**Background**

Air-defence gunnery schools need a fast target that answers radio commands, manoeuvres like an attacking aircraft and can be recovered for another flight. A defence ministry will buy 1,500 unmanned target aeroplanes a year by open tender. They will use the schools' present catapults, transmitters and 28 V ground supply.

**Goals**

- Level speed of at least 320 km/h, with fuel and electrical supply for 50 minutes at full power.
- No steering command at full speed may break the airframe.
- Recovery by parachute on command. If the command signal or the onboard supply is lost, the engine must stop and recovery must start by itself within 3 s.
- Touchdown at no more than 7.5 m/s, even with full fuel.
- Dented or torn outer panels can be replaced at the range with hand tools.
- Works cost of no more than 15,000 dollars each.

**Constraints**

- Launch mass up to 160 kg. Span up to 4.0 m and length up to 4.2 m, to fit the transport trailers.
- The catapult pushes forward under the belly on two round steel horns of 21.3 mm diameter, one on each side, 250 mm over their ends. It pushes with up to 14 kN in total and releases the aeroplane at 40 m/s.
- The command link uses one assigned channel between 406 and 420 MHz.
- Air temperature down to −30 °C.
- The schools' emblem is a pair of black, finned bodies under the belly, each 0.6 to 0.8 m long. They are inert and empty, and must come off with hand tools.

---

**Forty metres a second off the rail, nine g in the turn**

The catapult lets go at 40 m/s, so that speed sets the wing. I aim at 147 kg. With a lift coefficient of 1.2, a wing of 1.76 m² carries that from 33 m/s. A span of 3,484 mm with chords of 610 and 400 mm gives the area inside the trailer, with no fold.

The same wing sets the worst load. I design for 100 m/s, a little above the speed asked. There it can lift 6,125 Pa × 1.76 m² × 1.2 = 12.9 kN, or 9 g. A command limiter would be one more thing to fail, so the structure takes all of it.

Two separate wing panels would pack smaller, but each root joint would carry about 4.1 kN m. With pins 50 mm apart, that is 82 kN a pin. I make the wing in one piece and bolt it over the fuselage with two M8 and two M6 bolts. One 20 mm bar runs through both halves, 66 mm deep at the root. Half the load less the wing's own weight is 5.6 kN, acting 0.73 m outside the bolts. That gives 285 MPa in the plain bar, and near 338 MPa at the holes beside the root ribs if the spars take no share. 6061 would yield, so the bar is 7075-T6, routed so that no edge is burnt. Aircraft practice asks for 1.5 times the load before anything breaks. A 15 mm bar would save about 1.5 kg, but it would see 450 MPa at those holes, and 450 × 1.5 = 675 MPa is beyond the 540 or so that 7075-T6 plate bears. At 20 mm it is 675 × 15 / 20 = 506 MPa. That leaves only 7 per cent in hand, so the first wing gets a load test, to 1.5 times the load. The strap round the middle of the wing's nose stops 2 mm ahead of the parachute's lug.

**One barrel for fuel, engine and wing**

A small turbojet would reach the speed. At 450 N of thrust and 0.15 kg per newton-hour it burns some 56 kg in 50 minutes, and its price eats the budget. I choose an air-cooled two-stroke flat four, with no camshaft or poppet valves: 81 mm bore, 79.4 mm stroke, 1.64 litres. 126 N m at 4,100 rpm is 54 kW. A 1,092 mm propeller turns its tips at 234 m/s, or 255 m/s with forward speed. That is Mach 0.75, so it needs no reduction gear. It is glued maple, of fixed pitch, which is cheap to replace after a hard landing.

32 kg of fuel fills 43 litres. A separate tank inside an aluminium shell means two skins for one job. I make the tank itself the fuselage, as a 1 mm steel barrel with welded ends 671 mm apart. The engine bearer is riveted into its front, the wing's two front bolts go into a saddle welded on top, and the rear skins lap its back end with two rows of rivets. A baffle keeps fuel round the pick-up in a dive. The engine hangs on three rubber mounts, each through-bolted with a pad on both sides of the 8 mm spider, so the engine stays on if the rubber fails.

Underneath, a 21.3 × 3.2 mm steel tube, 250 mm long, gives the catapult its horns. Each free end takes 7 kN about 20 mm from the pad: 7,000 × 20 / 721 mm³ = 194 MPa, in S355. At the tip, 38 mm out, it would be 369 MPa, and the steel yields at 355.

**Two identical servos**

Both control runs use the same bought 28 V servo, rated at 15 N m with a 20 N m peak. One stands in the middle of the wing and works both ailerons through pushrods, bellcranks and short links. Fourteen degrees at the servo give 16 at the aileron, so about 13 N m reaches the pair. With a hinge-moment coefficient of 0.01 per degree, full aileron at 100 m/s asks 11.5 N m. The elevator's run is near one to one, and 20 degrees asks about 15 N m. That is the whole rating, so it must be tested, and the servo's arm shortened if it stalls. The fin is fixed, and the aeroplane turns on its ailerons.

**Coming down when nothing works**

Recovery must not need power. A solenoid holds the door's bolt engaged as long as the receiver says so, and a spring of 8 N withdraws it. Air suction and the door spring load the bolt with about 130 N. A plain sliding contact would need 130 × 0.15 = 20 N and jam. So the bolt runs in a ball bush and holds a roller on the door. The transistor that feeds the solenoid also holds open a relay; when it lets go, the relay earths the magneto and the engine stops. The transistor and relay aren't in the model yet. On the ground, with the supply off, a pin holds the door.

The 10 m canopy opens reefed to 4 m². At 100 m/s and a drag coefficient of 0.57 it pulls 14 kN. The riser runs over the wing to a lug on the spar bar. Pulled aft, the 8 mm lug bends over the bar's top edge, 12 mm below the eye: 168 N m / 552 mm³ = 304 MPa. S355 leaves too little for a shock, so the lug is hardened 42CrMo4. The second pull, as the reefing lets go, is still to be worked out.

The battery is nickel-cadmium, which works down to −40 °C where common lithium packs stop near −20. With everything drawing at once it gives 4.6 A, or 3.8 Ah in 50 minutes, out of 5 Ah. The loom runs down the right side through grommets, with a keyed plug at the wing. The fuel hose has a self-sealing coupling at the tank. The two aerials are tuned to the assigned channel, so a new channel means new aerials.

**What 1,500 a year pays for**

Six thousand cylinders a year justify a pressure die with slides for the bore and exhaust port. The fins get draft from the parting line. The crankcase is gravity die cast round a sand core, as its front chamber is wider than the bearing seat behind it. Crankshaft, rods and hub are drop forged. Curved rear skins are drawn over forms; flat and singly curved sheets are laser cut, then folded or rolled. Frames and the flanged wing ribs are pressed from soft T4 sheet, and frame 1, which takes the rear wing bolts, is aged to T6 afterwards. The keel is a sawn hollow extrusion. Blind rivets go in from outside, which also serves field repair.

The emblem bodies are 1 mm steel shells on an M12 stud through the keel, held by one nut each.

**Building and opening it**

The split centre-bearing carrier closes round the crankshaft, and both slide into the crankcase from behind. Rods, pistons and cylinders follow. The tank is welded, the frames with their equipment are set against one side skin, and the other side closes them in. The tail, engine and nose fairing go on, then the parachute and its door, and the wing last. A screwed hatch opens the equipment bay. The wing servo's cover is on the wing's underside, so it is reached with the wing off. The battery charges in place through a socket under the left wing, but changing it means taking the wing off. I accept that, because behind the parachute its 4.5 kg would pull the centre of gravity further aft.

**Against the brief**

- 320 km/h: to be tested. At 75 per cent propeller efficiency the power covers a drag area of 0.094 m².
- 50 minutes: to be tested. At 0.5 kg/kWh, 32 kg lasts 71 minutes; the battery has 5 Ah for the 3.8 needed, but less when cold.
- Any command at full speed: to be load tested. My sum covers only the wing's bar, which passes 1.5 times the load by only 7 per cent. In air of −30 °C that load comes at 92 m/s, so the bar must be thicker if the aeroplane flies faster there.
- Stop and recovery within 3 s: to be tested, once the board has its transistor and relay. The delay is set in the receiver.
- Touchdown: 6.3 m/s of the 7.5 allowed, at 147 kg with a drag coefficient of 0.75. Met on the sums.
- Panel repair with hand tools: met for the screwed panels; to be tested for the riveted skins, which hold the airframe in line; missed for the tank barrel, which needs a welder. I must ask the ministry whether a torn barrel may go to a workshop, to be drained and purged of vapour before any welding.
- Works cost: not costed. The shared tank and fuselage, the twin servos, the die-cast cylinders and the wooden propeller serve it.
- Span 3,484 mm of 4,000, length about 3,730 mm of 4,200: met. Launch mass: not shown. 147 kg is my aim, of 160 allowed, and the parts must be added up.
- Catapult: the steel horns' sizes are met, with plastic plugs 3 mm beyond each end. The load is met at mid-horn but missed at the tips. I must ask the ministry where the arms bear; for the tips the tube needs a 5 mm wall. Its pads and rivets are to be tested. 33 m/s is needed of the 40 given.
- Radio channel: met by the aerials; the bought receiver is to be tested with the schools' transmitters.
- 28 V ground supply: not met yet. It takes a step-up charger, packed with each aeroplane, which has still to be added to the parts. The battery's 22 cells end their charge near 22 × 1.45 = 32 V, and the diode on the board takes 0.7 V, so the supply alone would fall short. The charger must turn its 28 V into 0.5 A at up to 35 V.
- −30 °C: met by the rating of the shaft seals and vent valve, the rest to be tested. The rear cover's O-ring and the fuel coupling need a rated grade too. The battery still works, though it gives less; below 3.8 Ah it needs larger cells. Standard FKM seals would stiffen near −20, so the shaft seals and the seat of the tank's vent valve are of a low-temperature grade rated for −30 °C, which costs more.
- Emblem bodies: length and removal met, at 694 mm of the 600 to 800 asked and one nut each. They hang straight below the catapult's horns with about 60 mm between, and about 32 mm at their hangers, so whether the catapult's arms clear them is to be tested; if not, their stud must move forward until they end ahead of the horns.

Weak spots to watch on the first article: the tail pushrod's first bending mode. With the wing rods' 16 mm tube it would be about 69 Hz, beside the engine's 68, and a broken rod would cost us the elevator. So its tube is 20 mm; by the mean diameters that gives 69 × 19 / 15 = 87 Hz. The fin spar's foot clears it by some 4 mm at full elevator. I estimate the centre of gravity at 35 to 41 per cent of the mean chord. It sits behind the lug, so the aeroplane hangs tail low. The first launch may leave a slight crown in the tank's end; whether its seam stands repeated launches must be worked out. The parachute door has no stop when open, and needs a strap if it dents the side. The foam in the wing's leading edge won't float the whole aeroplane, so I claim nothing for water landings.

design.py (build123d, millimetres) builds the pieces and their assembly, and ends with product, the parts list, where each made piece names the folder of its shop programs. Its other words: bodies: what moves as one, the first standing still; joins: how the copies of a body hold; joints: a tree, each at 0 in the pose drawn; stops: copies that meet at the end of a range; loops: pins that close a linkage; springs: their two ends; cables: drawn only; order: each copy with the way it comes from, and how far; show: about six seconds of the product at work; stands: false if it is held, hung or bolted down; yearly: how many are made in a year; spec: the ratings, loads, sizes and flows of such a product; drives: what moves each axis; balances: it walks, flies, swims or balances; tolerances: datums, sizes and fits that matter, by piece. Part 1 of 5:

FILE: design.py
"""Radio-commanded gunnery target aeroplane with a flat-four two-stroke and parachute recovery.

The datum is the front of the propeller shaft: x runs to the left wing tip, y aft, z up. Skins and frames are
drawn about that datum; pieces that are used in several places have an origin of their own.
"""

import math
from collections import Counter, defaultdict, namedtuple
from contextlib import contextmanager
from functools import cache

from build123d import *


THRUST_LINE = 387.5  # above the lowest point
LAP = 0.1  # primer and jointing compound in a riveted lap
SEAM = 0.4  # half the gap of a butt seam
REAMING = 0.2  # left on the diameter for a reamer
SKIN, FRAME, BRACKET, LEVER, BLOCK = 1, 1.5, 2, 5, 12  # gauges
HARD_BEND = 2.6  # inner radius in T6 sheet, in thicknesses
RIVET, STEEL_RIVET, RIVET_PLAY = 3.2, 4.8, 0.1
RIVET_HOLE = round(RIVET + RIVET_PLAY, 1)

# Fuselage lines: half width, top, bottom, shoulder radius, half width at the belly
NOSE_LINES = (116, 146, -190, 114, 45)
REAR_LINES = {
    1595: (116, 152, -190, 24, 45),
    1834: (116, 172, -190, 24, 45),
    2416: (113, 166, -190, 50, 45),
    2787: (97, 160, -176, 70, 42),
    3112: (80, 151, -134, 66, 42),
    3700: (20, 110, -58, 12, 13),
}
SIDE_FRONT, DOOR_FRONT, FRAME_3, FRAME_4, FRAME_5, TAIL_END = REAR_LINES
NOSE_FRONT, NOSE_REAR, NOSE_SEAM = 478, 860, -10
NOSE_HOLE_Y, NOSE_HOLE = 590, (104, 62)
DOOR_REAR, HATCH_REAR, DECK_REAR = FRAME_3 - 25, FRAME_4 - 22, FRAME_5 - 22
DOOR_SEAM, HATCH_SEAM = 105, 60
FRAME_1, FRAME_2 = 1624, 1810
FRAMES = {1: (FRAME_1, 50), 2: (FRAME_2, 23), 3: (FRAME_3, -24), 4: (FRAME_4, -40), 5: (FRAME_5, -40)}  # web, flange
FRAME_WINDOWS = {1: [(0, 0, 130)], 4: [(0, 105, 60), (52, 10, 50)], 5: [(14, 7, 44)], 6: [(9, 30, 38), (0, -45, 60)]}  # x, z, d
LOOM_X, LOOM_Z, GROMMET_HOLE, SOLENOID_WAY = -88, -45, 18, (88, 26)
SWITCH_Y, SWITCH_Z, SWITCH_RECESS, FINGER_HOLE = 2997, -35, 28, 24
WING_GROMMET, WING_GROMMET_HOLE = (-72, 1540), 10  # in the lower skin
PANEL_SOCKET, SOCKET_THREAD, SOCKET_LENGTH, PLUG_LENGTH = (100, 114), 12, 14, 44  # ailerons on the right, charging on the left
LOOM_WAYS = {2: [(LOOM_X, LOOM_Z)], 3: [(LOOM_X, LOOM_Z), SOLENOID_WAY], 4: [(-60, -55)]}
FLOOR_Z, FLOOR_WIDTH, FLOOR_LIP = -110, 140, 24
BATTERY_FLOOR = 2.5  # gauge of the one floor that has no longeron
LONGERON, STRINGER, LONGERON_WALL = 30, 16, 2
LONGERONS = {"Nose longeron": (685, 270, 60), "Door sill": (2112, 540, 60), "Hatch sill": (2582, 310, 70), "Deck longeron": (2930, 270, 60)}  # middle, length, pitch
LONGERONS |= {"Parachute floor longeron": (2113, 580, 135), "Equipment floor longeron": (2601, 346, 108)}
LONGERONS |= {"Bay stringer": (2112, 540, 60), "Equipment stringer": (2582, 310, 55), "Tail stringer": (3210, 180, 32)}
STRINGER_ROWS, STRINGER_ROW = {"Bay stringer": 43, "Equipment stringer": 5, "Tail stringer": 76}, 9  # heights of their rivets, and how far under the heel
KEEL_SECTION = [(-23, 0), (-23, -2), (-11, -2), (-11, -23), (-6, -28), (6, -28), (11, -23), (11, -2), (23, -2), (23, 0)]
KEEL_HOLLOW = [(-9, -2), (-9, -22), (-5, -26), (5, -26), (9, -22), (9, -2)]
KEELS = {"Keel front": (NOSE_FRONT, FRAME_3), "Keel middle": (FRAME_3, FRAME_4), "Keel rear": (FRAME_4, FRAME_5), "Keel tail": (FRAME_5, 3440)}
KEEL_ROW = 17
LAUNCH_Y, LAUNCH_Z, LAUNCH_TUBE = 1656, -149, (21.3, 3.2, 250)
LAUNCH_PAD, PAD_ROLL, PAD_ROWS, PAD_RIVETS = (114, 56), 7, 15, (-48, -23, 23, 48)
DOOR_SLOT, RISER_X = (88, 1856), 24  # half width and end of the gap at the door's front
CRUSH_BLOCKS = {"Keel block": (17.8, 60, 18), "Tail spar block": (80, 17, 19.6)}  # inside hollow sections that are bolted through

TANK_FRONT, TANK_REAR = 830, 1620
TANK_SEAM, TANK_SEAM_RIVETS = (SIDE_FRONT + 7, TANK_REAR - 7), 18  # rows in the lap of the side skins, and places round each side
TANK_WALLS = {"Firewall": (904, -22), "Tank baffle": (1312, 22), "Tank end": (1575, 22)}  # web, flange
CONDUIT, CONDUIT_D, OUTLET = (-30, 40), 10, (0, -168)  # way for the stop wire, and fuel outlet
FILLER_Y, FILLER_Z = 932, 138
NECK_D, NECK_LENGTH = 40, 20
CAP_FLATS, CAP_THICK, CAP_THREAD, CAP_LENGTH = 50, 8, 33, 14
PICK_UP_D, PICK_UP_Y, PICK_UP_BEND = 12, 1410, (15, 60, 36)  # from the outlet into the bay behind the baffle: angle, radius, tail
TETHER, TETHER_D = (1310, -12), 50  # on the right side
MOUNT_RING, MOUNT_ROW = (832, 48), 871
MOUNTS = [(0, 105), (58, -92), (-58, -92)]  # rubber mounts
STRUTS, STRUT_D, STRUT_WALL = [(80, 72), (-80, 72), (50, -145), (-50, -145)], 22, 2  # they stand close to the ring's flange
BUFFER_D, BUFFER_H, BUFFER_STUD = 50, 30, (10, 100, 28)  # the through stud: thread, length, and reach ahead of the rubber
BUFFER_PILOT, BUFFER_SLEEVE, REBOUND_PAD, SNUBBER = 32, (10.5, 16), 15, 3  # a second pad and a washer behind the spider take the engine's pull
SPIDER, SPIDER_HUB = 8, 90  # gauge, and outer radius round the magneto

# Wing: one section, scaled from root to tip; corners as (share of chord, share of chord above WING_Z, rolled radius)
HALF_SPAN, ROOT_CHORD, TIP_CHORD, ROOT_NOSE, TIP_NOSE, WING_Z = 1742, 610, 400, 1142, 1205, 180
WING_UPPER = [(1, -0.012, 0), (0.47, 0.074, 600), (0.2, 0.074, 380), (0.07, 0.056, 80)]
WING_APEX = (-0.03, -0.005, 11.5)
WING_LOWER = [(0.08, -0.032, 140), (0.2, -0.044, 500), (0.5, -0.044, 1500), (1, -0.009, 0)]
SPAR_Y, SPAR, SPAR_FLANGE, REAR_SPAR_AHEAD, REAR_SPAR_ROOT = 1322, 2.5, 23, 20, 114
MAIN_RIBS, NOSE_RIBS, RIB_FLANGE = (570, 1045, 1215), (570, 1215), 18
ROOT_RIB, ROOT_RIB_X, ROOT_RIB_BOLTS = 16, 96, (174, 194)  # solid ribs that keep the splice from twisting under the riser's pull
ROOT_RIB_WINDOWS = [(1372, 202, 38, 28), (1490, 185, 70, 34), (1565, 182, 50, 22)]  # y, z, length, height
SPAR_END = HALF_SPAN - RIB_FLANGE - 2
FLOATS = [(110, 465), (575, 960), (1220, 1715)]  # foam blocks in the leading edge
SPLICE, SPLICE_END, SPLICE_Z, SPLICE_DEPTH = 20, 1020, 189, (66, 40)  # one bar through both wings: 285 MPa at 9 g
SPLICE_BOLTS, REAR_SPLICE, REAR_SPLICE_Z = (24, 44, 64, 480, 505, 530, 975, 1000), 3, 179
SERVO_COVER, SERVO_OPENING = (82, 1342, 1518), (70, 1362, 1494)  # half width, front, rear
WING_BOLT, REAR_WING_BOLT, SADDLE = (76, 137), (90, 136), 3
WING_SADDLE, GUSSET, GUSSET_X = 5, (150, 23, 4), (58.5, 75.5)  # gussets spread the wing bolts' pull along the tank
STRAP_HALF, STRAP_REAR = 106, 1292
LUG, LUG_HALF, LUG_EYE, LUG_BOLT = 8, 35, 257, (15, 236)
LOOP_Y, LOOP_LEG, LOOP_WIRE, LOOP_TOP, LOOP_FOOT, LOOP_THREAD = 1661, 11, 5, 90, -11, 18
PANEL, PANEL_OPENING, PANEL_SLOT_Y = (1060, 1186, 1347, 1528), (1078, 1168, 1363, 1513), 1445

# Ailerons and elevator share one section; its origin is the hinge pin
FLAP_CHORD, FLAP_GAP, FLAP_WEB, FLAP_TAB, FLAP_WEDGE = 100, 1.25, 20, 14, 15
HINGE_LENGTH, HINGE_LEAF, HINGE_GAUGE, KNUCKLE, KNUCKLE_LENGTH, HINGE_PIN, HINGE_ROW, HINGE_PITCH = 540, 16, 0.8, 3.6, 30, 2, 8.9, 60
FLAP_TOP = KNUCKLE / 2 + 2 * (LAP + SKIN)
FLAP_SCREWS, FLAP_RIB_IN = (33, 49), 12
HORN_RIB, HORN_RIB_SCREWS = 60, (13, 23)  # its width; screws through the web, and through both skins
AILERON_X, AILERON_SPAN, AILERON_HORN = 1439, 588, (2, 22)
ROLL_THROW = 14  # of the servo, for 16 degrees of aileron each way
ELEVATOR_SPAN, ELEVATOR_HORN, ELEVATOR_THROW, ELEVATOR_HINGE_X = 1246, (14, -50), 20, 325
ROLL_POSE, ELEVATOR_POSE = 7, 18

# Tail
TAIL_SPAN, TAIL_NOSE, TAIL_HINGE, TAIL_Z, TAIL_THICK = 1250, 3415, 3630, 114, 26
TAIL_BOLTS, TAIL_ROOT_BOLT = (3520, 3585), (26, 3479)
TAIL_RIBS = {"Tail rib": (310, (3520, 3585)), "Tail tip rib": (619, (3470, 3500, 3530, 3560, 3590))}  # x, and y of the screws
TAIL_SPAR_Y, TAIL_SPAR_FLANGE, TAIL_SPAR_LENGTH = 3490, 20, 1222  # 125 MPa at full elevator
EDGE_RADIUS, EDGE_ANGLE, EDGE_BLEND = 5, 16, 120  # folded leading edge of tailplane and fin
FIN_THICK, FIN_ROOT, FIN_TOP, FIN_FRONT, FIN_BACK, FIN_WEDGE = 30, 126, 566, (3073, 3435), (3690, 3592), 62
FIN_SPAR_Y, FIN_SPAR_LEAN, FIN_SPAR = 3350, 20, (-73, 360)  # its foot clears the tail pushrod
FIN_SLOT = (FIN_SPAR_Y - 2, FIN_SPAR_Y + 28)
SHOE, SHELF, TAIL_POST = (3505, 3600), (3455, 3605), 3696

# Controls
SERVO_CASE, SERVO_SCREWS, SERVO_REACH, SERVO_SHAFT, SERVO_FLATS = (100, 40, 64), (40, 12), 28, 14, 10
ARM_PLAY, SERVO_BEAM = 0.04, 3
ROLL_SERVO, ROLL_ARM = Vector(0, 1400, 177), 25
PITCH_SERVO, PITCH_ARM = Vector(-14, 2862, 20), 50
BELLCRANK, BELLCRANK_ARM = Vector(1095, 1417, 175), 45
BUSH = [(3.2, 0), (8, 0), (8, 2.9), (4.97, 2.9), (4.97, 7.8), (4.67, 8.1), (3.2, 8.1)]
SPACER, ROD_END_NECK = 2, 21
TUBE_D, TUBE_WALL, INSERT_NOSE, INSERT_RIVET = 16, 1, 14, 26
INSERT = [(0, 0), (4.5, 0), (8, 12), (8, INSERT_NOSE), (6.9, INSERT_NOSE), (6.9, 33.5), (6.4, 34), (0, 34)]
TAIL_TUBE_D, TAIL_INSERT = 20, [(r + 2 * (r > 5), z) for r, z in INSERT]  # bends at 87 Hz, clear of the engine's 68
LINK_D = 9

# Equipment
BATTERY, BATTERY_Y = (108, 96, 195), 1724
RECEIVER, RECEIVER_Y = (130, 150, 130), 2555
GYRO_D, GYRO_H, GYRO_Y = 90, 125, 2712
PARACHUTE, PARACHUTE_Y = (150, 505, 255), 2130
BOARD, BOARD_HOLES, BOARD_Z = (120, 70, 1.6), (108, 58), 105  # under the equipment hatch
TERMINALS = {"solenoid": (-41, -26), "receiver": (-24, -20), "switch": (-5, -20), "battery": (11, -20), "charger": (26, -26), "magneto": (42, -26)}  # keyed plugs, no two alike
SOCKETS = {"Battery": [(-30, -10)], "Gyro": [(-18, 0)], "Receiver": [(-40, -50), (-10, -50), (-18, 50), (-45, 50), (35, 50)]}
SOCKET_HIGH, SHOCK_MOUNT = 14, 15
LATCH_Y, LATCH_IN, SAFETY_PIN = 1985, 21, (5, 9, 40)  # the guide on the left sill; diameter, height and length of the ground safety pin
GUIDE, BALL_BUSH, ROLLER, ROLLER_Y, CATCH_EDGES = (25, 35, 30), (6, 12), (4, 13, 5), 31, (-5.5, 18.5)
SOLENOID, BOLT_LENGTH, BOLT_STROKE, BOLT_OVERLAP, BOLT_STUD = (32, 66, 40), 54, 10, 3, (4, 8)
BOLT_Z, BOLT_Y, PLUNGER_OUT = SOLENOID[2] / 2, ROLLER_Y + BOLT_OVERLAP - BOLT_LENGTH, BOLT_STROKE + 2
AERIAL_Y, AERIAL_Z = 3056, 10
SPRING_Y, SPRING_TIPS, SPRING_LEG, SPRING_COIL, SPRING_WIRE = 1838, ((-40, 40), (-40, 150)), 110, 14, 3

# Engine: bore 81, stroke 79.4; y of the four cylinders, with the side on which each stands
BORE, THROW, ROD_LENGTH, STAGGER, CYLINDER_PITCH, FIRST_CYLINDER = 81, 39.7, 145, 28, 145, 246
CYLINDERS = [(FIRST_CYLINDER + pair * CYLINDER_PITCH + k * STAGGER, side, side * way) for pair, way in enumerate((1, -1)) for k, side in enumerate((1, -1))]
CENTRE_Y = FIRST_CYLINDER + (CYLINDER_PITCH + STAGGER) / 2
CASE_FRONT, CASE_REAR, PAD_X, STUD_CIRCLE, CARB_Z, CARB_STUD, INLET = 114, 488, 85, 57, 84, 35, 34
CASE_OUTSIDE = [(37, CASE_FRONT), (48, 134, 60), (66, 188, 200), (76, 236, 100), (76, 296, 15), (69, 312, 15), (69, 353, 15), (76, 369, 15), (76, 464, 5), (84, 470, 3), (84, CASE_REAR)]
CASE_BOSSES = (CENTRE_Y, 452)  # underneath, for the carrier's screw and the test stand; they end level with the rear flange
NOSE_BORE = [(27.495, CASE_FRONT), (27.495, 138), (20.97, 138), (20.97, 168)]  # tight seats for the bearings
CASE_INSIDE = [(46, 172, 5), (58, 194, 20), (71, 236, 8), (71, 288, 5), (55, 302), (55, 363), (71, 377, 5), (71, 478)]
CASE_LEAD_INS, LEAD_IN_ANGLE = (1, 2), 30
CARRIER_D, CARRIER_NECK, CARRIER_LAND, CARRIER_BORE, CARRIER_SCREW = 116, 113, 53, 41, (44, 22, 20)
CARRIER_DOWEL = (6, 40, 8)  # diameter, length, depth in the upper half; the crankcase's seat shuts it in
CARRIER_SHRINK, VALVE_GAPS = 0.04, (0.2, 0.4)  # it goes into the warmed case up to a shoulder; the gaps even out when hot
PORT_CIRCLE, PORT_ANGLES, PORT_D = 39, (45, 70), 30  # open from 125 degrees before top centre to 60 after
DISC_FLATS = (40, 22, 22, 40)  # the inner two work the port, half a turn apart; the outer two balance them
INLET_FLOOR, SPIGOT_DEPTH, CIRCLIP = 26, 55, (123, 58, 2)
COVER_SPIGOT, COVER_THICK, COVER_CIRCLE = 72, 8, 78
COVER_OUTSIDE = [(32, 452), (33, 453), (33, 479), (COVER_SPIGOT - 0.5, 479), (COVER_SPIGOT - 0.03, 479.5), (COVER_SPIGOT - 0.03, CASE_REAR), (84, CASE_REAR), (84, CASE_REAR + COVER_THICK)]
COVER_BORE = [(20.5, CASE_REAR + COVER_THICK), (20, 495), (20, 472), (16, 472), (16, 469), (22, 469), (22, 468), (26.005, 468), (26.005, 452.5), (26.5, 452)]  # the rear bearing floats by 1 mm
COVER_GROOVE, COVER_GROOVE_ROOT = (482, 484.7), 70.4  # squeezes a 2 mm O-ring by a fifth
PIN_D, PIN_LENGTH, DISC_D, DISC, JOURNAL_D, CRANK_FILLET = 26, 16.4, 112, 11.8, 35, 2  # crankshaft
PIN_STOCK = 0.45  # ground off the forged pins, most of it before hardening; a crank lathe would take more
TAPER = [(12, 50), (15, 110)]  # 1 in 10; drawn up with 60 kN it holds 570 N m without the key
SHAFT_FRONT = [(11, 0), (12, 1), (12, 32), (10.9, 32), (10.9, 35), (12, 35), *TAPER, (15, 138), (17, 138), (17.5, 140)]
SHAFT_REAR = [(16, 452), (12.504, 452), (12.504, 488.5), (12, 490)]  # 25 k5 for the 6205 bearing
RELIEFS, RELIEF = [(14.7, 137), (12.2, 453)], 2  # round grinding reliefs at the shoulders of the ball bearings: root, middle; width
KEY, KEY_Y, KEYWAY, TANG_SLOT, CRANK_DRAFT = (6, 32, 6), 72, (9.5, 15.8), (20, 8), 3.5
BIG_END, SMALL_END, ROD_WIDTH, CAP_SCREW, CAP_SEAT, FORGE_DRAFT = 31, 24, 16, 20.5, 9, 7
ROD_BOLT, ROD_BOLT_SHANK = (6, 22), (6.5, 13)  # the ground shanks locate the cap in reamed holes
GUDGEON, CROWN, SKIRT, PISTON_DOME, RING_GROOVES, RING_ROOT, RING_HIGH = 18, 46, 36, 4, (32, 38), 37, 2
GUDGEON_LENGTH, CLIP_GROOVE = 72, (19, 1.1)  # groove to DIN 472
PEG, PEG_RIB = (1.5, 4, 4.5), (29.5, 8, 28)  # ring pegs: diameter, depth, blind hole; the rib behind them: face, width, foot
PISTON_PLAY = (0.16, 0.28, 0.56)  # cold, on the diameter: foot of the skirt, under the rings, ring lands
PLATING = 0.04  # nickel with silicon carbide in the bore, which is drawn bare
BARE_BORE = BORE + 2 * PLATING
SPIGOT_X, SPIGOT_D, FLANGE, BARREL_R = 72, 88, 7, 46
FIN_D, FIRST_FIN, FIN_PITCH, FINS, HEAD_FIN_PITCH, HEAD_FINS, HEAD_TOP, PLUG_SEAT = 130, 122, 6, 19, 7, 15, 272, 263
BORE_END, CHAMBER, TRANSFER_END, EXHAUST_X, EXHAUST = 232, 251, 167, 167, (44, 26, 8.5)  # the exhaust opens 22 degrees before the transfers
TRANSFER, TRANSFER_CORNER = [(12, 44), (-6, 44.5), (-18, 24), (3, 24)], 9  # loop scavenging: one on each side, aimed away from the exhaust
FIN_TAPER = [(-70, -0.55), (0, -1.3), (70, -0.55), (70, 0.55), (0, 1.3), (-70, 0.55)]  # draft from the parting
PLUG_WELL, EXHAUST_FACE, NUT_SEAT = 32, 70, (80, 63)
SCOOP_Z, SCOOP_FRONT, SCOOP_REAR, SCOOP_MOUTH, SCOOP_WALL = 116, 260, 372, (108, 34), 4
POST = [(0, 0), (10.5, 0), (11, 0.5), (11, 42), (23, 43), (23, 47), (12, 51), (0, 51)]
CLAMP_X, CLAMP, CLAMP_BAR, CLAMP_BOLT_X = 185, (110, 52), 16, 194
CLAMP_Z = round(math.sqrt((FIN_D / 2) ** 2 - ((CYLINDER_PITCH - CLAMP[1]) / 2) ** 2), 2)  # where its edges lie on the fins
CLAMP_SQUEEZE = 1  # the sleeve is this much short, so that the bolt springs strip and bar onto the fins
PLATE_Y, DATA_PLATE = 160, (50, 36)

# Propeller: radius, chord, thickness before the boss is faced, blade angle, aerofoil share
PROPELLER_POSE, HUB_FRONT, HUB_BACK, PLATE_D, FACE_PLATE, BOLT_CIRCLE, SPIGOT = 4, 16, 96, 125, 4, 50, 44
BLADE = [(0, 138, 180, 0, 0), (30, 129, 165, 0, 0), (60, 104, 122, 0, 0), (90, 88, 78, 22, 0.1), (125, 91, 50, 44, 0.5), (165, 99, 35, 49, 0.9),
         (210, 104, 27, 46, 1), (260, 105, 22, 42, 1), (310, 102, 18, 38, 1), (360, 96, 15, 34, 1), (410, 87, 13, 31, 1), (455, 75, 11, 28, 1),
         (490, 60, 9, 26, 1), (515, 44, 8, 25, 1), (533, 28, 6, 24, 1), (546, 11, 4, 24, 1)]
BLADE_RAKE = 8  # the blades lie this far behind the middle of the boss
HUB_OUTSIDE = [(21.4, 12), (21.9, 12.5), (21.9, HUB_BACK), (62, HUB_BACK), (62, 104), (21, 104), (21, 108), (20, 109)]
HUB_BORE = [(15.4, 109), (14.9, 108), (12.25, 55), (12.25, 28), (17, 28), (17, 12.5), (17.5, 12)]  # taper, and the seat of the nut
HUB_NUT = [(12, 0), (16.3, 0), (16.8, 0.5), (16.8, 17.5), (25, 17.5), (25, 20.5), (19, 20.5), (19, 30), (12, 30)]  # M24 x 1.5
NUT_TEETH, NUT_TOOTH, NUT_SLOTS, NUT_SLOT, NUT_PIN, NUT_PIN_Y = 16, 3, 4, 4.5, (4, 36), 5

# Ornament: an empty steel shell with no function, one on each end of the launch pin
PIN_Y, LAUNCH_PIN, ORNAMENT_X, ORNAMENT_TILT, ORNAMENT_HANG, ORNAMENT_DROP = 1678, 12, 115, 6, 140, 66
ORNAMENT = [(7, 0), (30, 8, 40), (50, 70, 130), (50, 185, 400), (31, 325, 60), (15, 460, 60), (15, 680)]
ORNAMENT_FIN = (85, 72)
ROOT_GAP = 0.1  # of the weld between the halves

# Standard fasteners, by thread: pitch, clearance hole, across flats, bolt head, nut, socket head, key
Thread = namedtuple("Thread", "pitch clear flats head nut socket key")
METRIC = {3: Thread(0.5, 3.4, 5.5, 2, 2.4, 5.5, 2.5), 4: Thread(0.7, 4.5, 7, 2.8, 3.2, 7, 3), 5: Thread(0.8, 5.5, 8, 3.5, 4.7, 8.5, 4), 6: Thread(1, 6.6, 10, 4, 5.2, 10, 5),
          8: Thread(1.25, 9, 13, 5.3, 6.8, 13, 6), 10: Thread(1.5, 11, 16, 6.4, 8.4, 16, 8), 12: Thread(1.75, 12.5, 18, 7.5, 10.8, 18, 10)}
CLINCH = {4: (5.4, 7.9, 2), 5: (6.4, 8.7, 2), 6: (8.7, 11, 4)}  # shank, body, height

# Rod end M5
ROD_END_D = 5  # bore in the ball (H7)
ROD_END_TH = 5  # thread
ROD_END_PITCH = 0.8  # thread pitch
ROD_END_B = 8  # ball width
ROD_END_C = 6  # eye width
ROD_END_HEAD = 18  # eye diameter
ROD_END_BALL = 11.11  # ball diameter
ROD_END_H = 33  # ball's centre to the end of the stud
ROD_END_TL = 20  # thread length

# Needle bearing HK3520
NEEDLE_BEARING_BORE = 35  # shaft diameter, inside the needles
NEEDLE_BEARING_OD = 42  # outside diameter, once pressed in
NEEDLE_BEARING_L = 20  # width
NEEDLE_BEARING_NEEDLE = 2.5  # needle diameter
NEEDLE_BEARING_N = 36  # needles
NEEDLE_BEARING_WALL = 1.0  # cup wall

X, Y, Z = Vector(1, 0, 0), Vector(0, 1, 0), Vector(0, 0, 1)
SIDES = {1: "left", -1: "right"}
UP, DOWN = (Align.CENTER, Align.CENTER, Align.MIN), (Align.CENTER, Align.CENTER, Align.MAX)


# ---------------------------------------------------------------- Drawing aids


def sin(degrees):
    return math.sin(math.radians(degrees))


def cos(degrees):
    return math.cos(math.radians(degrees))


def tan(degrees):
    return math.tan(math.radians(degrees))


def spread(first, last, count):
    return [first + (last - first) * k / (count - 1) for k in range(count)]


def row(length, pitch):
    """Places at that pitch, centred on a length."""
    count = int((length - 20) // pitch) + 1
    return [(k - (count - 1) / 2) * pitch for k in range(count)]


def across(y):
    """The plane of a fuselage station: its coordinates are x and z, and it looks forward."""
    return Plane.XZ.offset(-y)


def chordwise(x):
    """The plane of a wing station: its coordinates are y and z."""
    return Plane.YZ.offset(x)


def facing(origin, z_dir, x_dir=None):
    return Location(Plane(origin=origin, z_dir=z_dir, x_dir=x_dir))


def axis_of(place):
    return place.z_axis.direction


def handed(place, side):
    """The same place on that side of the aeroplane."""
    if side > 0:
        return place
    at, x, z = place.position, place.x_axis.direction, axis_of(place)
    return facing((-at.X, at.Y, at.Z), (-z.X, z.Y, z.Z), (x.X, -x.Y, -x.Z))


def bends(corners, inset, closed):
    """For each corner (u, v, radius) of a line moved to its left by inset: its point, or three points of its arc."""
    points, out = [Vector(*corner[:2]) for corner in corners], []
    for k, (point, corner) in enumerate(zip(points, corners)):
        before, after = point - points[k - 1], points[(k + 1) % len(points)] - point
        before = (before if closed or k > 0 else after).normalized()
        after = (after if closed or k < len(points) - 1 else before).normalized()
        half = math.atan2(before.cross(after).Z, before.dot(after)) / 2
        left, way = Z.cross(before + after).normalized(), math.copysign(1, half)
        point = point + left * inset / math.cos(half)
        if len(corner) > 2 and corner[2]:
            radius = corner[2] - way * inset
            reach = radius * math.tan(abs(half))
            out.append([point - before * reach, point + left * way * radius * (1 / math.cos(half) - 1), point + after * reach])
        else:
            out.append([point])
    return out


def face_of(corners):
    edges = []
    for corner, following in zip(corners, corners[1:] + corners[:1]):
        if len(corner) == 3:
            edges.append(Edge.make_three_point_arc(*corner))
        edges.append(Edge.make_line(corner[-1], following[0]))
    face = Face(Wire(edges))
    return face if face.normal_at().Z > 0 else -face


def outline(corners, inset=0, closed=True):
    """A polygon with rounded corners; an inset shrinks it if they run anticlockwise."""
    return face_of(bends(corners, inset, closed))


def strip(corners, gauge, inset=0):
    """The section of a bent sheet that lies to the left of the line."""
    return face_of(bends(corners, inset, False) + [corner[::-1] for corner in bends(corners, inset + gauge, False)[::-1]])


def ruled(*sections):
    """A straight-lined loft whose flat facets are true planes."""
    faces = Solid.make_loft([section.outer_wire() for section in sections], ruled=True).faces()
    for k, face in enumerate(faces):
        if face.geom_type == GeomType.BSPLINE:
            a, b, c, d, middle = (face.position_at(*at) for at in ((0, 0), (1, 0), (1, 1), (0, 1), (0.5, 0.5)))
            if all(abs((point - a).dot(face.normal_at(0, 0))) < 1e-7 for point in (b, c, d, middle)):
                faces[k] = Face(Wire.make_polygon([a, b, c, d]))
    return Solid(Shell(faces))


def slice_of(body, plane):
    return (body & Face.make_rect(2000, 8000, plane)).face()


def room(x=(-2000, 2000), y=(-100, 4000), z=(-1000, 1000)):
    """A box between limits, for trimming."""
    return Solid.make_box(*(abs(b - a) for a, b in (x, y, z)), Plane((min(x), min(y), min(z))))


def turned(profile, axis=Axis.Z):
    """A solid of revolution from corners (radius, place along the axis)."""
    return Solid.revolve((Plane.XZ if axis == Axis.Z else Plane.XY) * outline(profile), 360, axis)


def belt(*circles):
    """The face inside a belt drawn anticlockwise round circles (x, y, radius)."""
    ways = [math.atan2(b[1] - a[1], b[0] - a[0]) - math.acos((a[2] - b[2]) / math.dist(a[:2], b[:2])) for a, b in zip(circles, circles[1:] + circles[:1])]
    arcs = [spread(ways[k - 1], ways[k - 1] + (way - ways[k - 1]) % math.tau, 3) for k, way in enumerate(ways)]
    return face_of([[Vector(x + r * math.cos(a), y + r * math.sin(a)) for a in arc] for (x, y, r), arc in zip(circles, arcs)])


def seat(body, inside, way):
    """The place where a line from inside leaves a body, with z square to its surface."""
    hits = body.find_intersection_points(Axis(inside, way))
    point, normal = max(hits, key=lambda hit: hit[0].dot(Vector(way)))
    return facing(point, normal if normal.dot(Vector(way)) > 0 else -normal)


def solve(error, low=-40, high=40):
    """The angle at which a linkage closes."""
    for _ in range(40):
        middle = (low + high) / 2
        low, high = (middle, high) if error(middle) * error(low) > 0 else (low, middle)
    return low


Hole = namedtuple("Hole", "at way d depth pitch pilot reamed")  # pitch: 0 if plain; pilot: depth of a blind hole's core drill
HOLES = defaultdict(list)  # by piece, in its own coordinates: each rivet and screw of the layout adds its own


def drills(piece):
    """The holes that a piece has for its rivets and screws, as solids."""
    out = []
    for hole in HOLES[piece]:
        profile = [(0, -0.6), (hole.d / 2, -0.6), (hole.d / 2, hole.depth), (0, hole.depth)]
        if hole.pilot:
            core = (hole.d - hole.pitch - REAMING * hole.reamed) / 2
            profile[3:] = [(core, hole.depth), (core, hole.pilot), (0, hole.pilot + 0.6 * core)]
        out.append(facing(hole.at, hole.way) * turned(profile))
    return out


# ---------------------------------------------------------------- Lines of fuselage, wing and tail


def lines(y):
    if y < SIDE_FRONT - 50:
        return NOSE_LINES
    stations = list(REAR_LINES)
    a, b = next((pair for pair in zip(stations, stations[1:]) if y <= pair[1]), stations[-2:])
    return [u + (v - u) * (y - a) / (b - a) for u, v in zip(REAR_LINES[a], REAR_LINES[b])]


def hull_corners(half, top, bottom, shoulder, belly):
    bilge = half - belly
    left = [(belly, bottom, 0.55 * bilge), (half, bottom + bilge, 2.5 * bilge), (half, top, shoulder)]
    return left + [(-x, z, r) for x, z, r in left[::-1]]


def nose_corners():
    """Ahead of the wing the top is a half round, rolled in three passes."""
    half, top, _, shoulder, _ = NOSE_LINES
    corners, knee = hull_corners(*NOSE_LINES), top - half + half * tan(35)
    return [*corners[:2], (half, knee, shoulder), (0, top - half + half / cos(20), shoulder), (-half, knee, shoulder), *corners[4:]]


def hull_section(y, inset):
    return across(y) * outline(hull_corners(*lines(y)), inset)


@cache
def nose_body(inset=0):
    return Solid.extrude(across(NOSE_FRONT - 20) * outline(nose_corners(), inset), Y * (TANK_REAR - NOSE_FRONT + 40))


@cache
def rear_body(inset=0, front=SIDE_FRONT - 20, rear=TAIL_END + 10):
    stations = [front, *(y for y in list(REAR_LINES)[1:-1] if front < y < rear), rear]
    return ruled(*(hull_section(y, inset) for y in stations))


def wing_corners(x, corners=(*WING_UPPER, WING_APEX, *WING_LOWER)):
    chord, nose = ROOT_CHORD + (TIP_CHORD - ROOT_CHORD) * x / HALF_SPAN, ROOT_NOSE + (TIP_NOSE - ROOT_NOSE) * x / HALF_SPAN
    return [(nose + u * chord, WING_Z + v * chord, r) for u, v, r in corners]


def height(corners, y):
    (y0, z0, _), (y1, z1, _) = next((a, b) for a, b in zip(corners, corners[1:]) if (a[0] - y) * (b[0] - y) <= 0)
    return z0 + (z1 - z0) * (y - y0) / (y1 - y0)


def upper(x, y):
    return height(wing_corners(x, WING_UPPER), y)


def lower(x, y):
    return height(wing_corners(x, WING_LOWER), y)


def hinge_y(x):
    return wing_corners(x)[0][0] - FLAP_CHORD + 1


def spar_face(x):
    return SPAR_Y - SPLICE * (x < SPLICE_END)


def rear_spar_y(x):
    return hinge_y(x) - REAR_SPAR_AHEAD


def skin_corners(x):
    """The lower skin ends in a tab that is riveted under the upper one."""
    corners = wing_corners(x)
    edge, ahead = (Vector(*corner[:2]) for corner in corners[:2])
    along = (edge - ahead).normalized()
    end = edge + along.cross(Z) * (2 * SKIN + LAP)
    knee = solve(lambda y: lower(x, y) - end.Y - (y - end.X) * along.Y / along.X, end.X - 40, end.X)
    return [*corners[:-1], (knee, lower(x, knee), HARD_BEND * SKIN), (end.X, end.Y, 0)]


@cache
def wing_body():
    return ruled(*(chordwise(x) * outline(skin_corners(x), closed=False) for x in (0, HALF_SPAN)))


def edge_corners(thick):
    """The folded leading edge of a tail surface, with its foremost point at the origin."""
    apex = EDGE_RADIUS - EDGE_RADIUS / sin(EDGE_ANGLE)
    full = apex + thick / 2 / tan(EDGE_ANGLE)
    return [(full, thick / 2, EDGE_BLEND), (apex, 0, EDGE_RADIUS), (full, -thick / 2, EDGE_BLEND)]


def tail_corners(top_end, bottom_end):
    return [(top_end, TAIL_Z + TAIL_THICK / 2), *((TAIL_NOSE + y, TAIL_Z + z, r) for y, z, r in edge_corners(TAIL_THICK)), (bottom_end, TAIL_Z - TAIL_THICK / 2)]


@cache
def fin_body(inset=0):
    """A slab with a folded leading edge; behind, a wedge ends in two tabs that are riveted together."""
    half, edge, bodies = FIN_THICK / 2, SKIN + LAP / 2, []
    tab = [(-FLAP_TAB, -edge, HARD_BEND * SKIN), (inset, -edge)] if inset < edge else [(-FLAP_TAB - 4, -edge - 4 * (half - edge) / (FIN_WEDGE - FLAP_TAB))]
    front = [(900, half), *edge_corners(FIN_THICK), (900, -half)]
    back = [(-900, -half), (-FIN_WEDGE, -half, 100), *tab]
    sections = [outline(front, inset, False), face_of(bends(back, inset, False) + bends([(u, -v, *r) for u, v, *r in back[::-1]], inset, False))]
    for (root, top), section in zip((FIN_FRONT, FIN_BACK), sections):
        along = Vector(0, top - root, FIN_TOP - FIN_ROOT)
        bodies.append(Solid.extrude(facing(Vector(0, root, FIN_ROOT) - along, along, along.cross(X)) * section, along * 3))
    return (bodies[0] & bodies[1]).solid()


def pan(shape, web, depth, gauge, inside):
    """One side of a flanged pressing: shape(depth, inset) is its section, and the press radius runs round the web."""
    floor = Plane(web).offset(gauge * inside)
    with BuildPart() as form:
        add(ruled(shape(gauge * inside, gauge * inside), shape(depth, gauge * inside)))
        fillet([edge for edge in form.edges() if abs(floor.to_local_coords(edge @ 0.5).Z) < 1e-3], gauge * (3 - inside))
    return form.part


FIN_SPAR_PLACE = Pos(0, FIN_SPAR_Y, FIN_ROOT) * Rot(-FIN_SPAR_LEAN, 0, 0)  # z up the spar, y aft


def frame_form(number):
    """Section by depth and inset, web plane, flange depth and gauge of a fuselage frame; the sixth leans with the fin spar."""
    if number == 6:
        web = FIN_SPAR_PLACE * Rot(90, 0, 0)
        return lambda depth, inset: slice_of(rear_body(SKIN + LAP + inset, FRAME_5, TAIL_NOSE), Plane(web).offset(depth)), web, 22, FRAME
    y, flange = FRAMES[number]
    return lambda depth, inset: hull_section(y + math.copysign(depth, flange), SKIN + LAP + inset), facing(Y * y, Y * flange), abs(flange), FRAME


def tank_wall_form(name):
    y, flange = TANK_WALLS.get(name, MOUNT_RING)
    play, gauge = (0.03, SKIN) if name in TANK_WALLS else (LAP, SADDLE)
    shape = lambda depth, inset: across(y + math.copysign(depth, flange)) * outline(nose_corners(), 2 * SKIN + LAP + play + inset)
    return shape, facing(Y * y, Y * flange), abs(flange), gauge


def rib_corners(kind, x):
    inset, corners = SKIN + LAP, wing_corners(x)
    top, bottom = corners[1][1], corners[-2][1]
    if kind == "Nose":
        return [(spar_face(x) + SKIN, top, 5), *corners[2:-2], (spar_face(x) + SKIN, bottom, 5)]  # ahead of the bar, larger corners would run into the nose's curves
    rear = hinge_y(x) - 3 if kind == "Tip" else rear_spar_y(x) - 5
    front, step = SPAR_Y + SPAR + LAP - inset, SPAR_Y + SPAR_FLANGE + 7
    nose = corners[2:-2] if kind == "Tip" else [(step, top, 15), (front, top - 12.5, 10), (front, bottom + 12.5, 10), (step, bottom, 15)]
    radius = 6 if kind == "Tip" else 10
    return [(rear, upper(x, rear), radius), corners[1], *nose, corners[-2], (rear, lower(x, rear), radius)]


def rib_form(kind, x, side):
    """Ribs turn their flanges to the root; the tip rib turns them outward."""
    way = 1 if kind == "Tip" else -1
    shape = lambda depth, inset: chordwise(side * (x + way * depth)) * outline(rib_corners(kind, HALF_SPAN if way > 0 else x - depth), SKIN + LAP + inset)
    return shape, facing(X * side * x, X * side * way), RIB_FLANGE, SKIN


def strap_body(inset, half=STRAP_HALF, rear=STRAP_REAR):
    sections = [(x, wing_corners(abs(x))[2:-2]) for x in (-half, 0, half)]
    return ruled(*(chordwise(x) * outline([(rear, nose[0][1]), *nose, (rear, nose[-1][1])], inset, False) for x, nose in sections))


def ornament_body(inset=0, beyond=0):
    line = bends([(0, -2.4), *ORNAMENT[1:-1], (ORNAMENT[-1][0], ORNAMENT[-1][1] + beyond)], inset, False)
    nose = Vector(ORNAMENT[0][0] - 0.17 * inset, inset)
    return Solid.revolve(face_of([[Vector(0, nose.Y)], [nose], *line[1:], [Vector(0, line[-1][0].Y)]]).rotate(Axis.Y, 180), 360, Axis.Y)


# ---------------------------------------------------------------- Linkages

HINGE_ALONG = Vector(HALF_SPAN, *wing_corners(HALF_SPAN)[0][:2]) - Vector(0, *wing_corners(0)[0][:2])
HINGE_SEAT = seat(wing_body(), (AILERON_X, hinge_y(AILERON_X), WING_Z), Z)
AILERON_HINGE = facing(HINGE_SEAT.position, axis_of(HINGE_SEAT), HINGE_ALONG) * Pos(0, 0, -FLAP_TOP)
ELEVATOR_HINGE = Pos(0, TAIL_HINGE, TAIL_Z + TAIL_THICK / 2 - FLAP_TOP)
FLAP_UNDER = Pos(0, FLAP_CHORD - FLAP_TAB, KNUCKLE / 2 + LAP) * Rot(FLAP_WEDGE, 0, 0)  # outside of the lower skin, at its rear bend
FLAP_APEX = Pos(0, FLAP_CHORD - FLAP_TAB + (SKIN - (SKIN + LAP) / cos(FLAP_WEDGE)) / tan(FLAP_WEDGE), FLAP_TOP - SKIN - LAP)  # where a rib's two edges would meet


def aileron_place(side, angle):
    return handed(AILERON_HINGE, side) * Rot(angle, 0, 0)


def elevator_place(angle):
    return ELEVATOR_HINGE * Rot(angle - FLAP_WEDGE / 2, 0, 0)


def bellcrank_place(side, angle):
    return Pos(side * BELLCRANK.X, BELLCRANK.Y, BELLCRANK.Z) * Rot(0, 0, angle)


ROLL_PLACE, PITCH_PLACE = facing(ROLL_SERVO, -Y, X), facing(PITCH_SERVO, X, -Y)  # z along the shaft, y along the arm at neutral


# The balls of the rod ends, each with z along its screw, toward the head
def roll_ball(side, angle):
    return ROLL_PLACE * Rot(0, 0, -angle) * Pos(0, ROLL_ARM, SERVO_REACH + side * (LEVER + ROD_END_B) / 2)


def inner_ball(side, angle):
    return bellcrank_place(side, angle) * Pos(0, -BELLCRANK_ARM, LEVER + SPACER + ROD_END_B / 2)


def outer_ball(side, angle):
    return bellcrank_place(side, angle) * Pos(side * BELLCRANK_ARM, 0, LEVER + SPACER + ROD_END_B / 2)


def aileron_ball(side, angle):
    return aileron_place(side, angle) * facing((-side * (AILERON_SPAN / 2 + SPACER + ROD_END_B / 2), *AILERON_HORN), X * -side)


def pitch_ball(angle):
    return PITCH_PLACE * Rot(0, 0, angle) * Pos(0, PITCH_ARM, SERVO_REACH + (LEVER + ROD_END_B) / 2)


def elevator_ball(angle):
    return elevator_place(angle) * facing((0, *ELEVATOR_HORN), -X)


def stretch(a, b, a_neutral, b_neutral):
    return (a.position - b.position).length - (a_neutral.position - b_neutral.position).length


def bellcrank_angle(side, servo):
    return solve(lambda angle: stretch(roll_ball(side, servo), inner_ball(side, angle), roll_ball(side, 0), inner_ball(side, 0)))


def aileron_angle(side, crank):
    return solve(lambda angle: stretch(outer_ball(side, crank), aileron_ball(side, angle), outer_ball(side, 0), aileron_ball(side, 0)))


def pitch_angle(elevator):
    return solve(lambda angle: stretch(pitch_ball(angle), elevator_ball(elevator), pitch_ball(0), elevator_ball(0)))


WING_ROD = (roll_ball(1, 0).position - inner_ball(1, 0).position).length
LINK_ROD = (outer_ball(1, 0).position - aileron_ball(1, 0).position).length
TAIL_ROD = (pitch_ball(0).position - elevator_ball(0).position).length


# ---------------------------------------------------------------- Fuselage


def flanged(name, form, windows=()):
    """A pressed web with a flange all round; windows are (place, diameter)."""
    shape, web, depth, gauge = form
    with BuildPart() as pressing:
        add(pan(shape, web, depth, gauge, False))
        add(pan(shape, web, depth + 1, gauge, True), mode=Mode.SUBTRACT)
        for place, d in windows:
            with Locations(place):
                Cylinder(d / 2, 4 * gauge, mode=Mode.SUBTRACT)
        if HOLES[name]:
            add(drills(name), mode=Mode.SUBTRACT)
    return pressing.part


def frame_windows(number):
    web = frame_form(number)[1]
    windows = FRAME_WINDOWS.get(number, []) + [(*way, GROMMET_HOLE) for way in LOOM_WAYS.get(number, [])]
    lean = tan(FIN_SPAR_LEAN) if number == 6 else 0
    return [(facing((x, web.position.Y + (z - FIN_ROOT) * lean, z), axis_of(web)), d) for x, z, d in windows]

def make_frame(number):
    return flanged(f"Frame {number}", frame_form(number), frame_windows(number))


def tank_windows(name):
    """The baffle's one small hole near the floor keeps fuel over the pick-up through a dive."""
    conduit = (*CONDUIT, CONDUIT_D + 0.1)
    windows = {"Firewall": [conduit, (*OUTLET, 16.1)], "Tank end": [conduit], "Tank baffle": [(0, 10, 130), (*OUTLET, PICK_UP_D + 0.3), (28, -178, 8), (0, 122, 24)], "Mount ring": [(0, 10, 120), (*OUTLET, 20)]}
    return [(tank_wall_form(name)[1].position + Vector(x, 0, z), d) for x, z, d in windows[name]]


def make_tank_wall(name):
    return flanged(name, tank_wall_form(name), [(facing(at, Y), d) for at, d in tank_windows(name)])


def make_tank_shell():
    bottom = NOSE_LINES[2]
    with BuildPart() as shell:
        with BuildSketch(across(TANK_REAR)):
            add(strip([(0.1, bottom), *nose_corners(), (-0.1, bottom)], SKIN, SKIN + LAP))
        extrude(amount=TANK_REAR - TANK_FRONT)
        with Locations((0, FILLER_Y, FILLER_Z)):
            Cylinder(NECK_D / 2 + 0.05, 30, mode=Mode.SUBTRACT)
        add(drills("Tank shell"), mode=Mode.SUBTRACT)
    return shell.part


def make_tube(name):
    d, wall, length = TUBES[name]
    with BuildPart() as tube:
        Cylinder(d / 2, length, align=UP)
        Cylinder(d / 2 - wall, length, align=UP, mode=Mode.SUBTRACT)
        if HOLES[name]:
            add(drills(name), mode=Mode.SUBTRACT)
    return tube.part


def make_filler_neck():
    with BuildPart() as neck:
        Cylinder(NECK_D / 2, NECK_LENGTH, align=UP)
        chamfer(neck.edges().sort_by(Axis.Z)[-1], 0.5)
        Cylinder(CAP_THREAD / 2, NECK_LENGTH, align=UP, mode=Mode.SUBTRACT)  # M33 x 2
    return neck.part


CAP_STEM = [(CAP_THREAD / 2 - 1.5, -CAP_LENGTH), (CAP_THREAD / 2, 1.5 - CAP_LENGTH), (CAP_THREAD / 2, -4), (CAP_THREAD / 2 - 1.5, -4), (CAP_THREAD / 2 - 1.5, 0)]


def make_filler_cap():
    with BuildPart() as cap:
        with BuildSketch():
            RegularPolygon(CAP_FLATS / 2, 6, major_radius=False)
        extrude(amount=CAP_THICK)
        add(turned([(0, -CAP_LENGTH), *CAP_STEM, (0, 0)]))
        Cylinder(1, 60, mode=Mode.SUBTRACT)  # vent, shut by the check valve under it
        add(drills("Filler cap"), mode=Mode.SUBTRACT)
    return cap.part


OUTLET_BOSS = [(6.05, -12), (7.5, -12), (8, -11.5), (8, 0), (10, 0), (10, 8), (5, 8), (5, -4), (6.05, -4)]  # M10 x 1, and a socket for the pick-up


def make_outlet_boss():
    with BuildPart() as boss:
        add(turned(OUTLET_BOSS))
    return boss.part


PICK_UP_START = Vector(OUTLET[0], TANK_WALLS["Firewall"][0] - SKIN - OUTLET_BOSS[-1][1], OUTLET[1])


def make_fuel_pick_up():
    angle, radius, tail = PICK_UP_BEND
    knee = Vector(OUTLET[0], PICK_UP_Y, OUTLET[1])
    bend = Axis(knee - Z * radius, -X)
    with BuildPart() as tube:
        with BuildSketch(Plane(knee, z_dir=Y)) as section:
            Circle(PICK_UP_D / 2)
            Circle(PICK_UP_D / 2 - TUBE_WALL, mode=Mode.SUBTRACT)
        extrude(amount=PICK_UP_START.Y - PICK_UP_Y)
        revolve(section.sketch.face(), bend, angle)
        extrude(section.sketch.face().rotate(bend, angle), amount=tail)
    return tube.part


def make_wing_saddle():
    with BuildPart() as saddle:
        with BuildSketch(across(SPAR_Y + WING_SADDLE)):
            add(outline([(-96, 86), (96, 86), (96, 151, 8), (-96, 151, 8)]))
            add(outline(nose_corners(), SKIN + LAP - 0.03), mode=Mode.SUBTRACT)
        extrude(amount=WING_SADDLE)
        add(drills("Wing saddle"), mode=Mode.SUBTRACT)
    return saddle.part


def make_saddle_gusset():
    length, front, rear = GUSSET
    with BuildPart() as gusset:
        with BuildSketch(Plane.XZ):
            add(outline([(0, 0), (length, 0), (length, rear, 2), (12, front, 10), (0, front)]))
        extrude(amount=BRACKET / 2, both=True)
    return gusset.part


def make_tether_plate():
    with BuildPart() as plate:
        Cylinder(TETHER_D / 2, BRACKET, align=UP)
    return plate.part


def make_tether_lug():
    with BuildPart() as lug:
        with BuildSketch(Plane.XZ):
            add(outline([(-18, 0), (18, 0), (9, 24, 9), (-9, 24, 9)]))
            with Locations((0, 13)):
                Circle(5, mode=Mode.SUBTRACT)
        extrude(amount=LEVER / 2, both=True)
    return lug.part


def make_launch_pad():
    """Rolled to the bilge, with x along the fuselage."""
    length, half, radius = LAUNCH_PAD[0], LAUNCH_PAD[1] / 2, hull_corners(*lines(LAUNCH_Y))[1][2] + LAP
    apex = radius / cos(PAD_ROLL) - radius
    with BuildPart() as plate:
        with BuildSketch(Plane.YZ):
            add(strip([(-half, apex - half * tan(PAD_ROLL)), (0, apex, radius), (half, apex - half * tan(PAD_ROLL))], SADDLE))
        extrude(amount=length / 2, both=True)
        add(drills("Launch pad"), mode=Mode.SUBTRACT)
    return plate.part


def make_block(name, size):
    with BuildPart() as block:
        Box(*size)
        add(drills(name), mode=Mode.SUBTRACT)
    return block.part


def make_nose_fairing():
    half = NOSE_LINES[0]
    with BuildPart() as fairing:
        with BuildSketch(across(NOSE_REAR)):
            add(strip([(half, NOSE_SEAM + SEAM), *nose_corners()[2:5], (-half, NOSE_SEAM + SEAM)], SKIN))
        extrude(amount=NOSE_REAR - NOSE_FRONT)
        with BuildSketch(Plane((0, NOSE_HOLE_Y, 100))):
            SlotOverall(*NOSE_HOLE, rotation=90)
        extrude(amount=60, mode=Mode.SUBTRACT)
        add(drills("Nose fairing"), mode=Mode.SUBTRACT)
    return fairing.part


def make_chin_skin():
    half, corners = NOSE_LINES[0], nose_corners()
    with BuildPart() as chin:
        with BuildSketch(across(NOSE_REAR)):
            add(strip([(-half, NOSE_SEAM - SEAM), *corners[5:], *corners[:2], (half, NOSE_SEAM - SEAM)], SKIN))
        extrude(amount=NOSE_REAR - NOSE_FRONT)
        add(drills("Chin skin"), mode=Mode.SUBTRACT)
    return chin.part


def rear_panel(name, front, rear, keep, cuts=()):
    """A piece of the rear fuselage's skin between two stations."""
    with BuildPart() as panel:
        add(rear_body(0, front + SEAM, rear - SEAM))
        add(rear_body(SKIN, front - 1, rear + 1), mode=Mode.SUBTRACT)
        add(keep, mode=Mode.INTERSECT)
        for cut in cuts:
            add(cut, mode=Mode.SUBTRACT)
        add(drills(name), mode=Mode.SUBTRACT)
    return panel.part


def side_view(corners, side):
    return Solid.extrude(chordwise(side * SEAM) * outline(corners), X * side * 200)


def make_side_skin(side):
    edge = [(4000, HATCH_SEAM - SEAM), (DOOR_REAR - SEAM, HATCH_SEAM - SEAM), (DOOR_REAR - SEAM, DOOR_SEAM - SEAM), (0, DOOR_SEAM - SEAM)]
    return rear_panel(f"Side skin {SIDES[side]}", SIDE_FRONT, DECK_REAR, side_view([(0, -300), (4000, -300), *edge], side))


def make_tail_cone(side):
    shelf = TAIL_Z - TAIL_THICK / 2 - 1
    edge = [(4000, 56), (TAIL_HINGE, 56, 10), (TAIL_HINGE - 22, shelf), (TAIL_NOSE - 2, shelf, 6), (TAIL_NOSE - 2, 300), (0, 300)]
    slot = room((-FIN_THICK / 2, FIN_THICK / 2), FIN_SLOT, (100, 200))
    return rear_panel(f"Tail cone {SIDES[side]}", DECK_REAR, TAIL_END, side_view([(0, -300), (4000, -300), *edge], side), [slot])


def make_battery_cover():
    notch = room((-LOOP_LEG - 8, LOOP_LEG + 8), (0, LOOP_Y + 8))
    return rear_panel("Battery cover", FRAME_1 + 2, DOOR_FRONT - 1, room(z=(DOOR_SEAM + SEAM, 300)), [notch])


def make_parachute_door():
    slot = Solid.extrude(outline(both_sides([(DOOR_SLOT[0], DOOR_FRONT), (*DOOR_SLOT, 8)])), Z * 300)
    return rear_panel("Parachute door", DOOR_FRONT + 2, DOOR_REAR - 1, room(z=(DOOR_SEAM + SEAM, 300)), [slot])


def make_equipment_hatch():
    return rear_panel("Equipment hatch", DOOR_REAR + 1, HATCH_REAR, room(z=(HATCH_SEAM + SEAM, 300)))


def make_rear_deck():
    return rear_panel("Rear deck", HATCH_REAR, DECK_REAR, room(z=(HATCH_SEAM + SEAM, 300)))


def longeron_section(name):
    leg = STRINGER if name in STRINGER_ROWS else LONGERON
    return [(0, 0), (-leg, 0), (-leg, -LONGERON_WALL), (-LONGERON_WALL, -LONGERON_WALL), (-LONGERON_WALL, -leg), (0, -leg)]


def make_longeron(name):
    """An angle along x with its heel at the origin; the leg on z = 0 lies against the skin."""
    with BuildPart() as longeron:
        with BuildSketch(Plane.YZ):
            add(outline(longeron_section(name)))
        extrude(amount=LONGERONS[name][1] / 2, both=True)
        add(drills(name), mode=Mode.SUBTRACT)
    return longeron.part


def keel_line(name):
    return [Vector(0, y, lines(y)[2] - LAP) for y in KEELS[name]]


def keel_length(name):
    front, rear = keel_line(name)
    return math.floor((rear - front).length - 0.5)


def make_keel(name):
    with BuildPart() as keel:
        with BuildSketch(Plane.XZ):
            add(outline(KEEL_SECTION))
            add(outline(KEEL_HOLLOW), mode=Mode.SUBTRACT)
        extrude(amount=-keel_length(name))
        add(drills(name), mode=Mode.SUBTRACT)
    return keel.part


def channel(width, leg, gauge, radius=None):
    """A U that stands on its web's outer face."""
    radius = radius or 2.5 * gauge
    return strip([(-width / 2, leg), (-width / 2, 0, radius), (width / 2, 0, radius), (width / 2, leg)], gauge)


FLOORS = {"Battery floor": (FRAME_1 + FRAME, FRAME_2), "Parachute floor": (FRAME_2 + FRAME, FRAME_3 - FRAME), "Equipment floor": (FRAME_3, FRAME_4 - FRAME)}


def make_floor(name):
    (front, rear), gauge = FLOORS[name], GAUGES[name]
    with BuildPart() as floor:
        with BuildSketch(Plane.YZ):
            with Locations(((front + rear) / 2, FLOOR_Z - gauge)):
                add(channel(rear - front - 2 * LAP, FLOOR_LIP, gauge))
        extrude(amount=FLOOR_WIDTH / 2, both=True)
        add(drills(name), mode=Mode.SUBTRACT)
    return floor.part


def make_tail_shelf():
    top = TAIL_Z - TAIL_THICK / 2
    with BuildPart() as shelf:
        add(ruled(*(across(y) * (Pos(0, top) * Rot(0, 0, 180) * channel(2 * (lines(y)[0] - SKIN - LAP), 24, FRAME, 8)) for y in SHELF)))
        add(drills("Tail shelf"), mode=Mode.SUBTRACT)
    return shelf.part


def make_tail_post():
    left = [(lines(TAIL_POST - 20)[0], TAIL_POST - 20), (lines(TAIL_POST)[0], TAIL_POST, 3.6)]
    with BuildPart() as post:
        with BuildSketch(Plane.XY.offset(-42)):
            add(strip(left + [(-x, *rest) for x, *rest in left[::-1]], SKIN, SKIN + LAP))
        extrude(amount=96)
        add(drills("Tail post"), mode=Mode.SUBTRACT)
    return post.part


def angle_bracket(name, shape, foot, start, end, gauge, side=1):
    """A plate of that shape (y, z) on x = 0 with a foot on z = 0, which is bent toward side between start and end."""
    with BuildPart() as bracket:
        with BuildSketch(across(end)):
            add(strip([(0, 2.5 * gauge + 0.5), (0, 0, 2.5 * gauge), (foot, 0)], gauge))
        extrude(amount=end - start)
        with BuildSketch(Plane.YZ):
            add(outline([(start, 2.5 * gauge), (end, 2.5 * gauge), *shape]))
        extrude(amount=gauge)
        if side < 0:
            mirror(about=Plane.YZ, mode=Mode.REPLACE)
        add(drills(name), mode=Mode.SUBTRACT)
    return bracket.part


CATCH_WEB, CATCH_LIFT = -ROLLER[2] / 2 - SPACER - FRAME, 0.13  # it leans with the door's roof, and one edge rests on the sill
CATCH_HIGH = lines(LATCH_Y + ROLLER_Y)[1] - SKIN - LAP - (DOOR_SEAM - 1) - CATCH_LIFT


def make_door_catch():
    """A stirrup from the door's roof to its side, round the roller."""
    roof, inner, outer = CATCH_HIGH - FRAME, 1.5 * FRAME, 2.5 * FRAME
    with BuildPart() as catch:
        with BuildSketch(across(CATCH_EDGES[1])):
            add(strip([(CATCH_WEB - 24, roof), (CATCH_WEB, roof, inner), (CATCH_WEB, 0, outer), (LATCH_IN, 0, outer), (LATCH_IN, 24)], FRAME))
        extrude(amount=CATCH_EDGES[1] - CATCH_EDGES[0])
        add(drills("Door catch"), mode=Mode.SUBTRACT)
    return catch.part


DOOR_BOLT = [(1.5, -BOLT_STUD[1]), (2, 0.5 - BOLT_STUD[1]), (2, -1.6), (1.5, -1.6), (1.5, 0), (2.996, 0), (2.996, BOLT_LENGTH - 0.5), (2.5, BOLT_LENGTH)]  # 6 h6


def make_door_bolt():
    with BuildPart() as bolt:
        add(turned([(0, DOOR_BOLT[0][1]), *DOOR_BOLT, (0, BOLT_LENGTH)]))
    return bolt.part


def make_spring_bracket():
    return angle_bracket("Spring bracket", [(18, 28, 8), (-18, 28, 8)], 20, -18, 18, FRAME)


def make_pitch_servo_bracket():
    """A beam from frame to frame. The servo's shaft lifts out of a slot."""
    front, rear = FRAME_4, FRAME_5 - FRAME
    with BuildPart() as beam:
        with BuildSketch(Plane((PITCH_SERVO.X + SERVO_BEAM, (front + rear) / 2, PITCH_SERVO.Z - 38), x_dir=Y, z_dir=Z)):
            add(channel(rear - front - 2 * LAP, 28, SERVO_BEAM))
        extrude(amount=60)
        with BuildSketch(chordwise(PITCH_SERVO.X)):
            with Locations((PITCH_SERVO.Y, PITCH_SERVO.Z + 20)):
                SlotCenterToCenter(40, SERVO_SHAFT + 2, rotation=90)
        extrude(amount=2 * SERVO_BEAM, both=True, mode=Mode.SUBTRACT)
        add(drills("Pitch servo bracket"), mode=Mode.SUBTRACT)
    return beam.part


SPRING_TURNS, SPRING_PITCH, SPRING_HOOK = 3, 3.6, 5


def spring_path():
    """The door spring's wire: a hook through the frame, a leg, the coil, a leg and a hook through the door's bracket."""
    low, high = (Vector(x, 0, z) for x, z in SPRING_TIPS)
    centre = (low + high) / 2 + X * math.sqrt(SPRING_LEG**2 + SPRING_COIL**2 - (high - low).length ** 2 / 4)
    lean = math.degrees(math.atan2(centre.Z - low.Z, centre.X - low.X) - math.atan2(SPRING_COIL, SPRING_LEG))
    return low, high, centre, lean


def make_door_spring():
    low, high, centre, lean = spring_path()
    wound = 360 * SPRING_TURNS + 180 - 2 * lean
    rise = SPRING_PITCH * wound / 360
    coil = [centre + Vector(SPRING_COIL * sin(lean + a), SPRING_Y + rise * a / wound, -SPRING_COIL * cos(lean + a)) for a in spread(0, wound, 41)]
    with BuildPart() as spring:
        with BuildLine() as wire:
            FilletPolyline(low + Y * (FRAME_2 - 8), low + Y * SPRING_Y, coil[0], radius=SPRING_HOOK)
            heading = Vector(cos(lean), 0, sin(lean))
            for start, end in zip(coil, coil[1:]):
                heading = TangentArc(start, end, tangent=heading) % 1
            FilletPolyline(coil[-1], high + Y * (SPRING_Y + rise), high + Y * (SPRING_Y + rise + 20), radius=SPRING_HOOK)
        with BuildSketch(Plane(low + Y * (FRAME_2 - 8), z_dir=Y)):
            Circle(SPRING_WIRE / 2)
        sweep(path=wire.wire())
    return spring.part
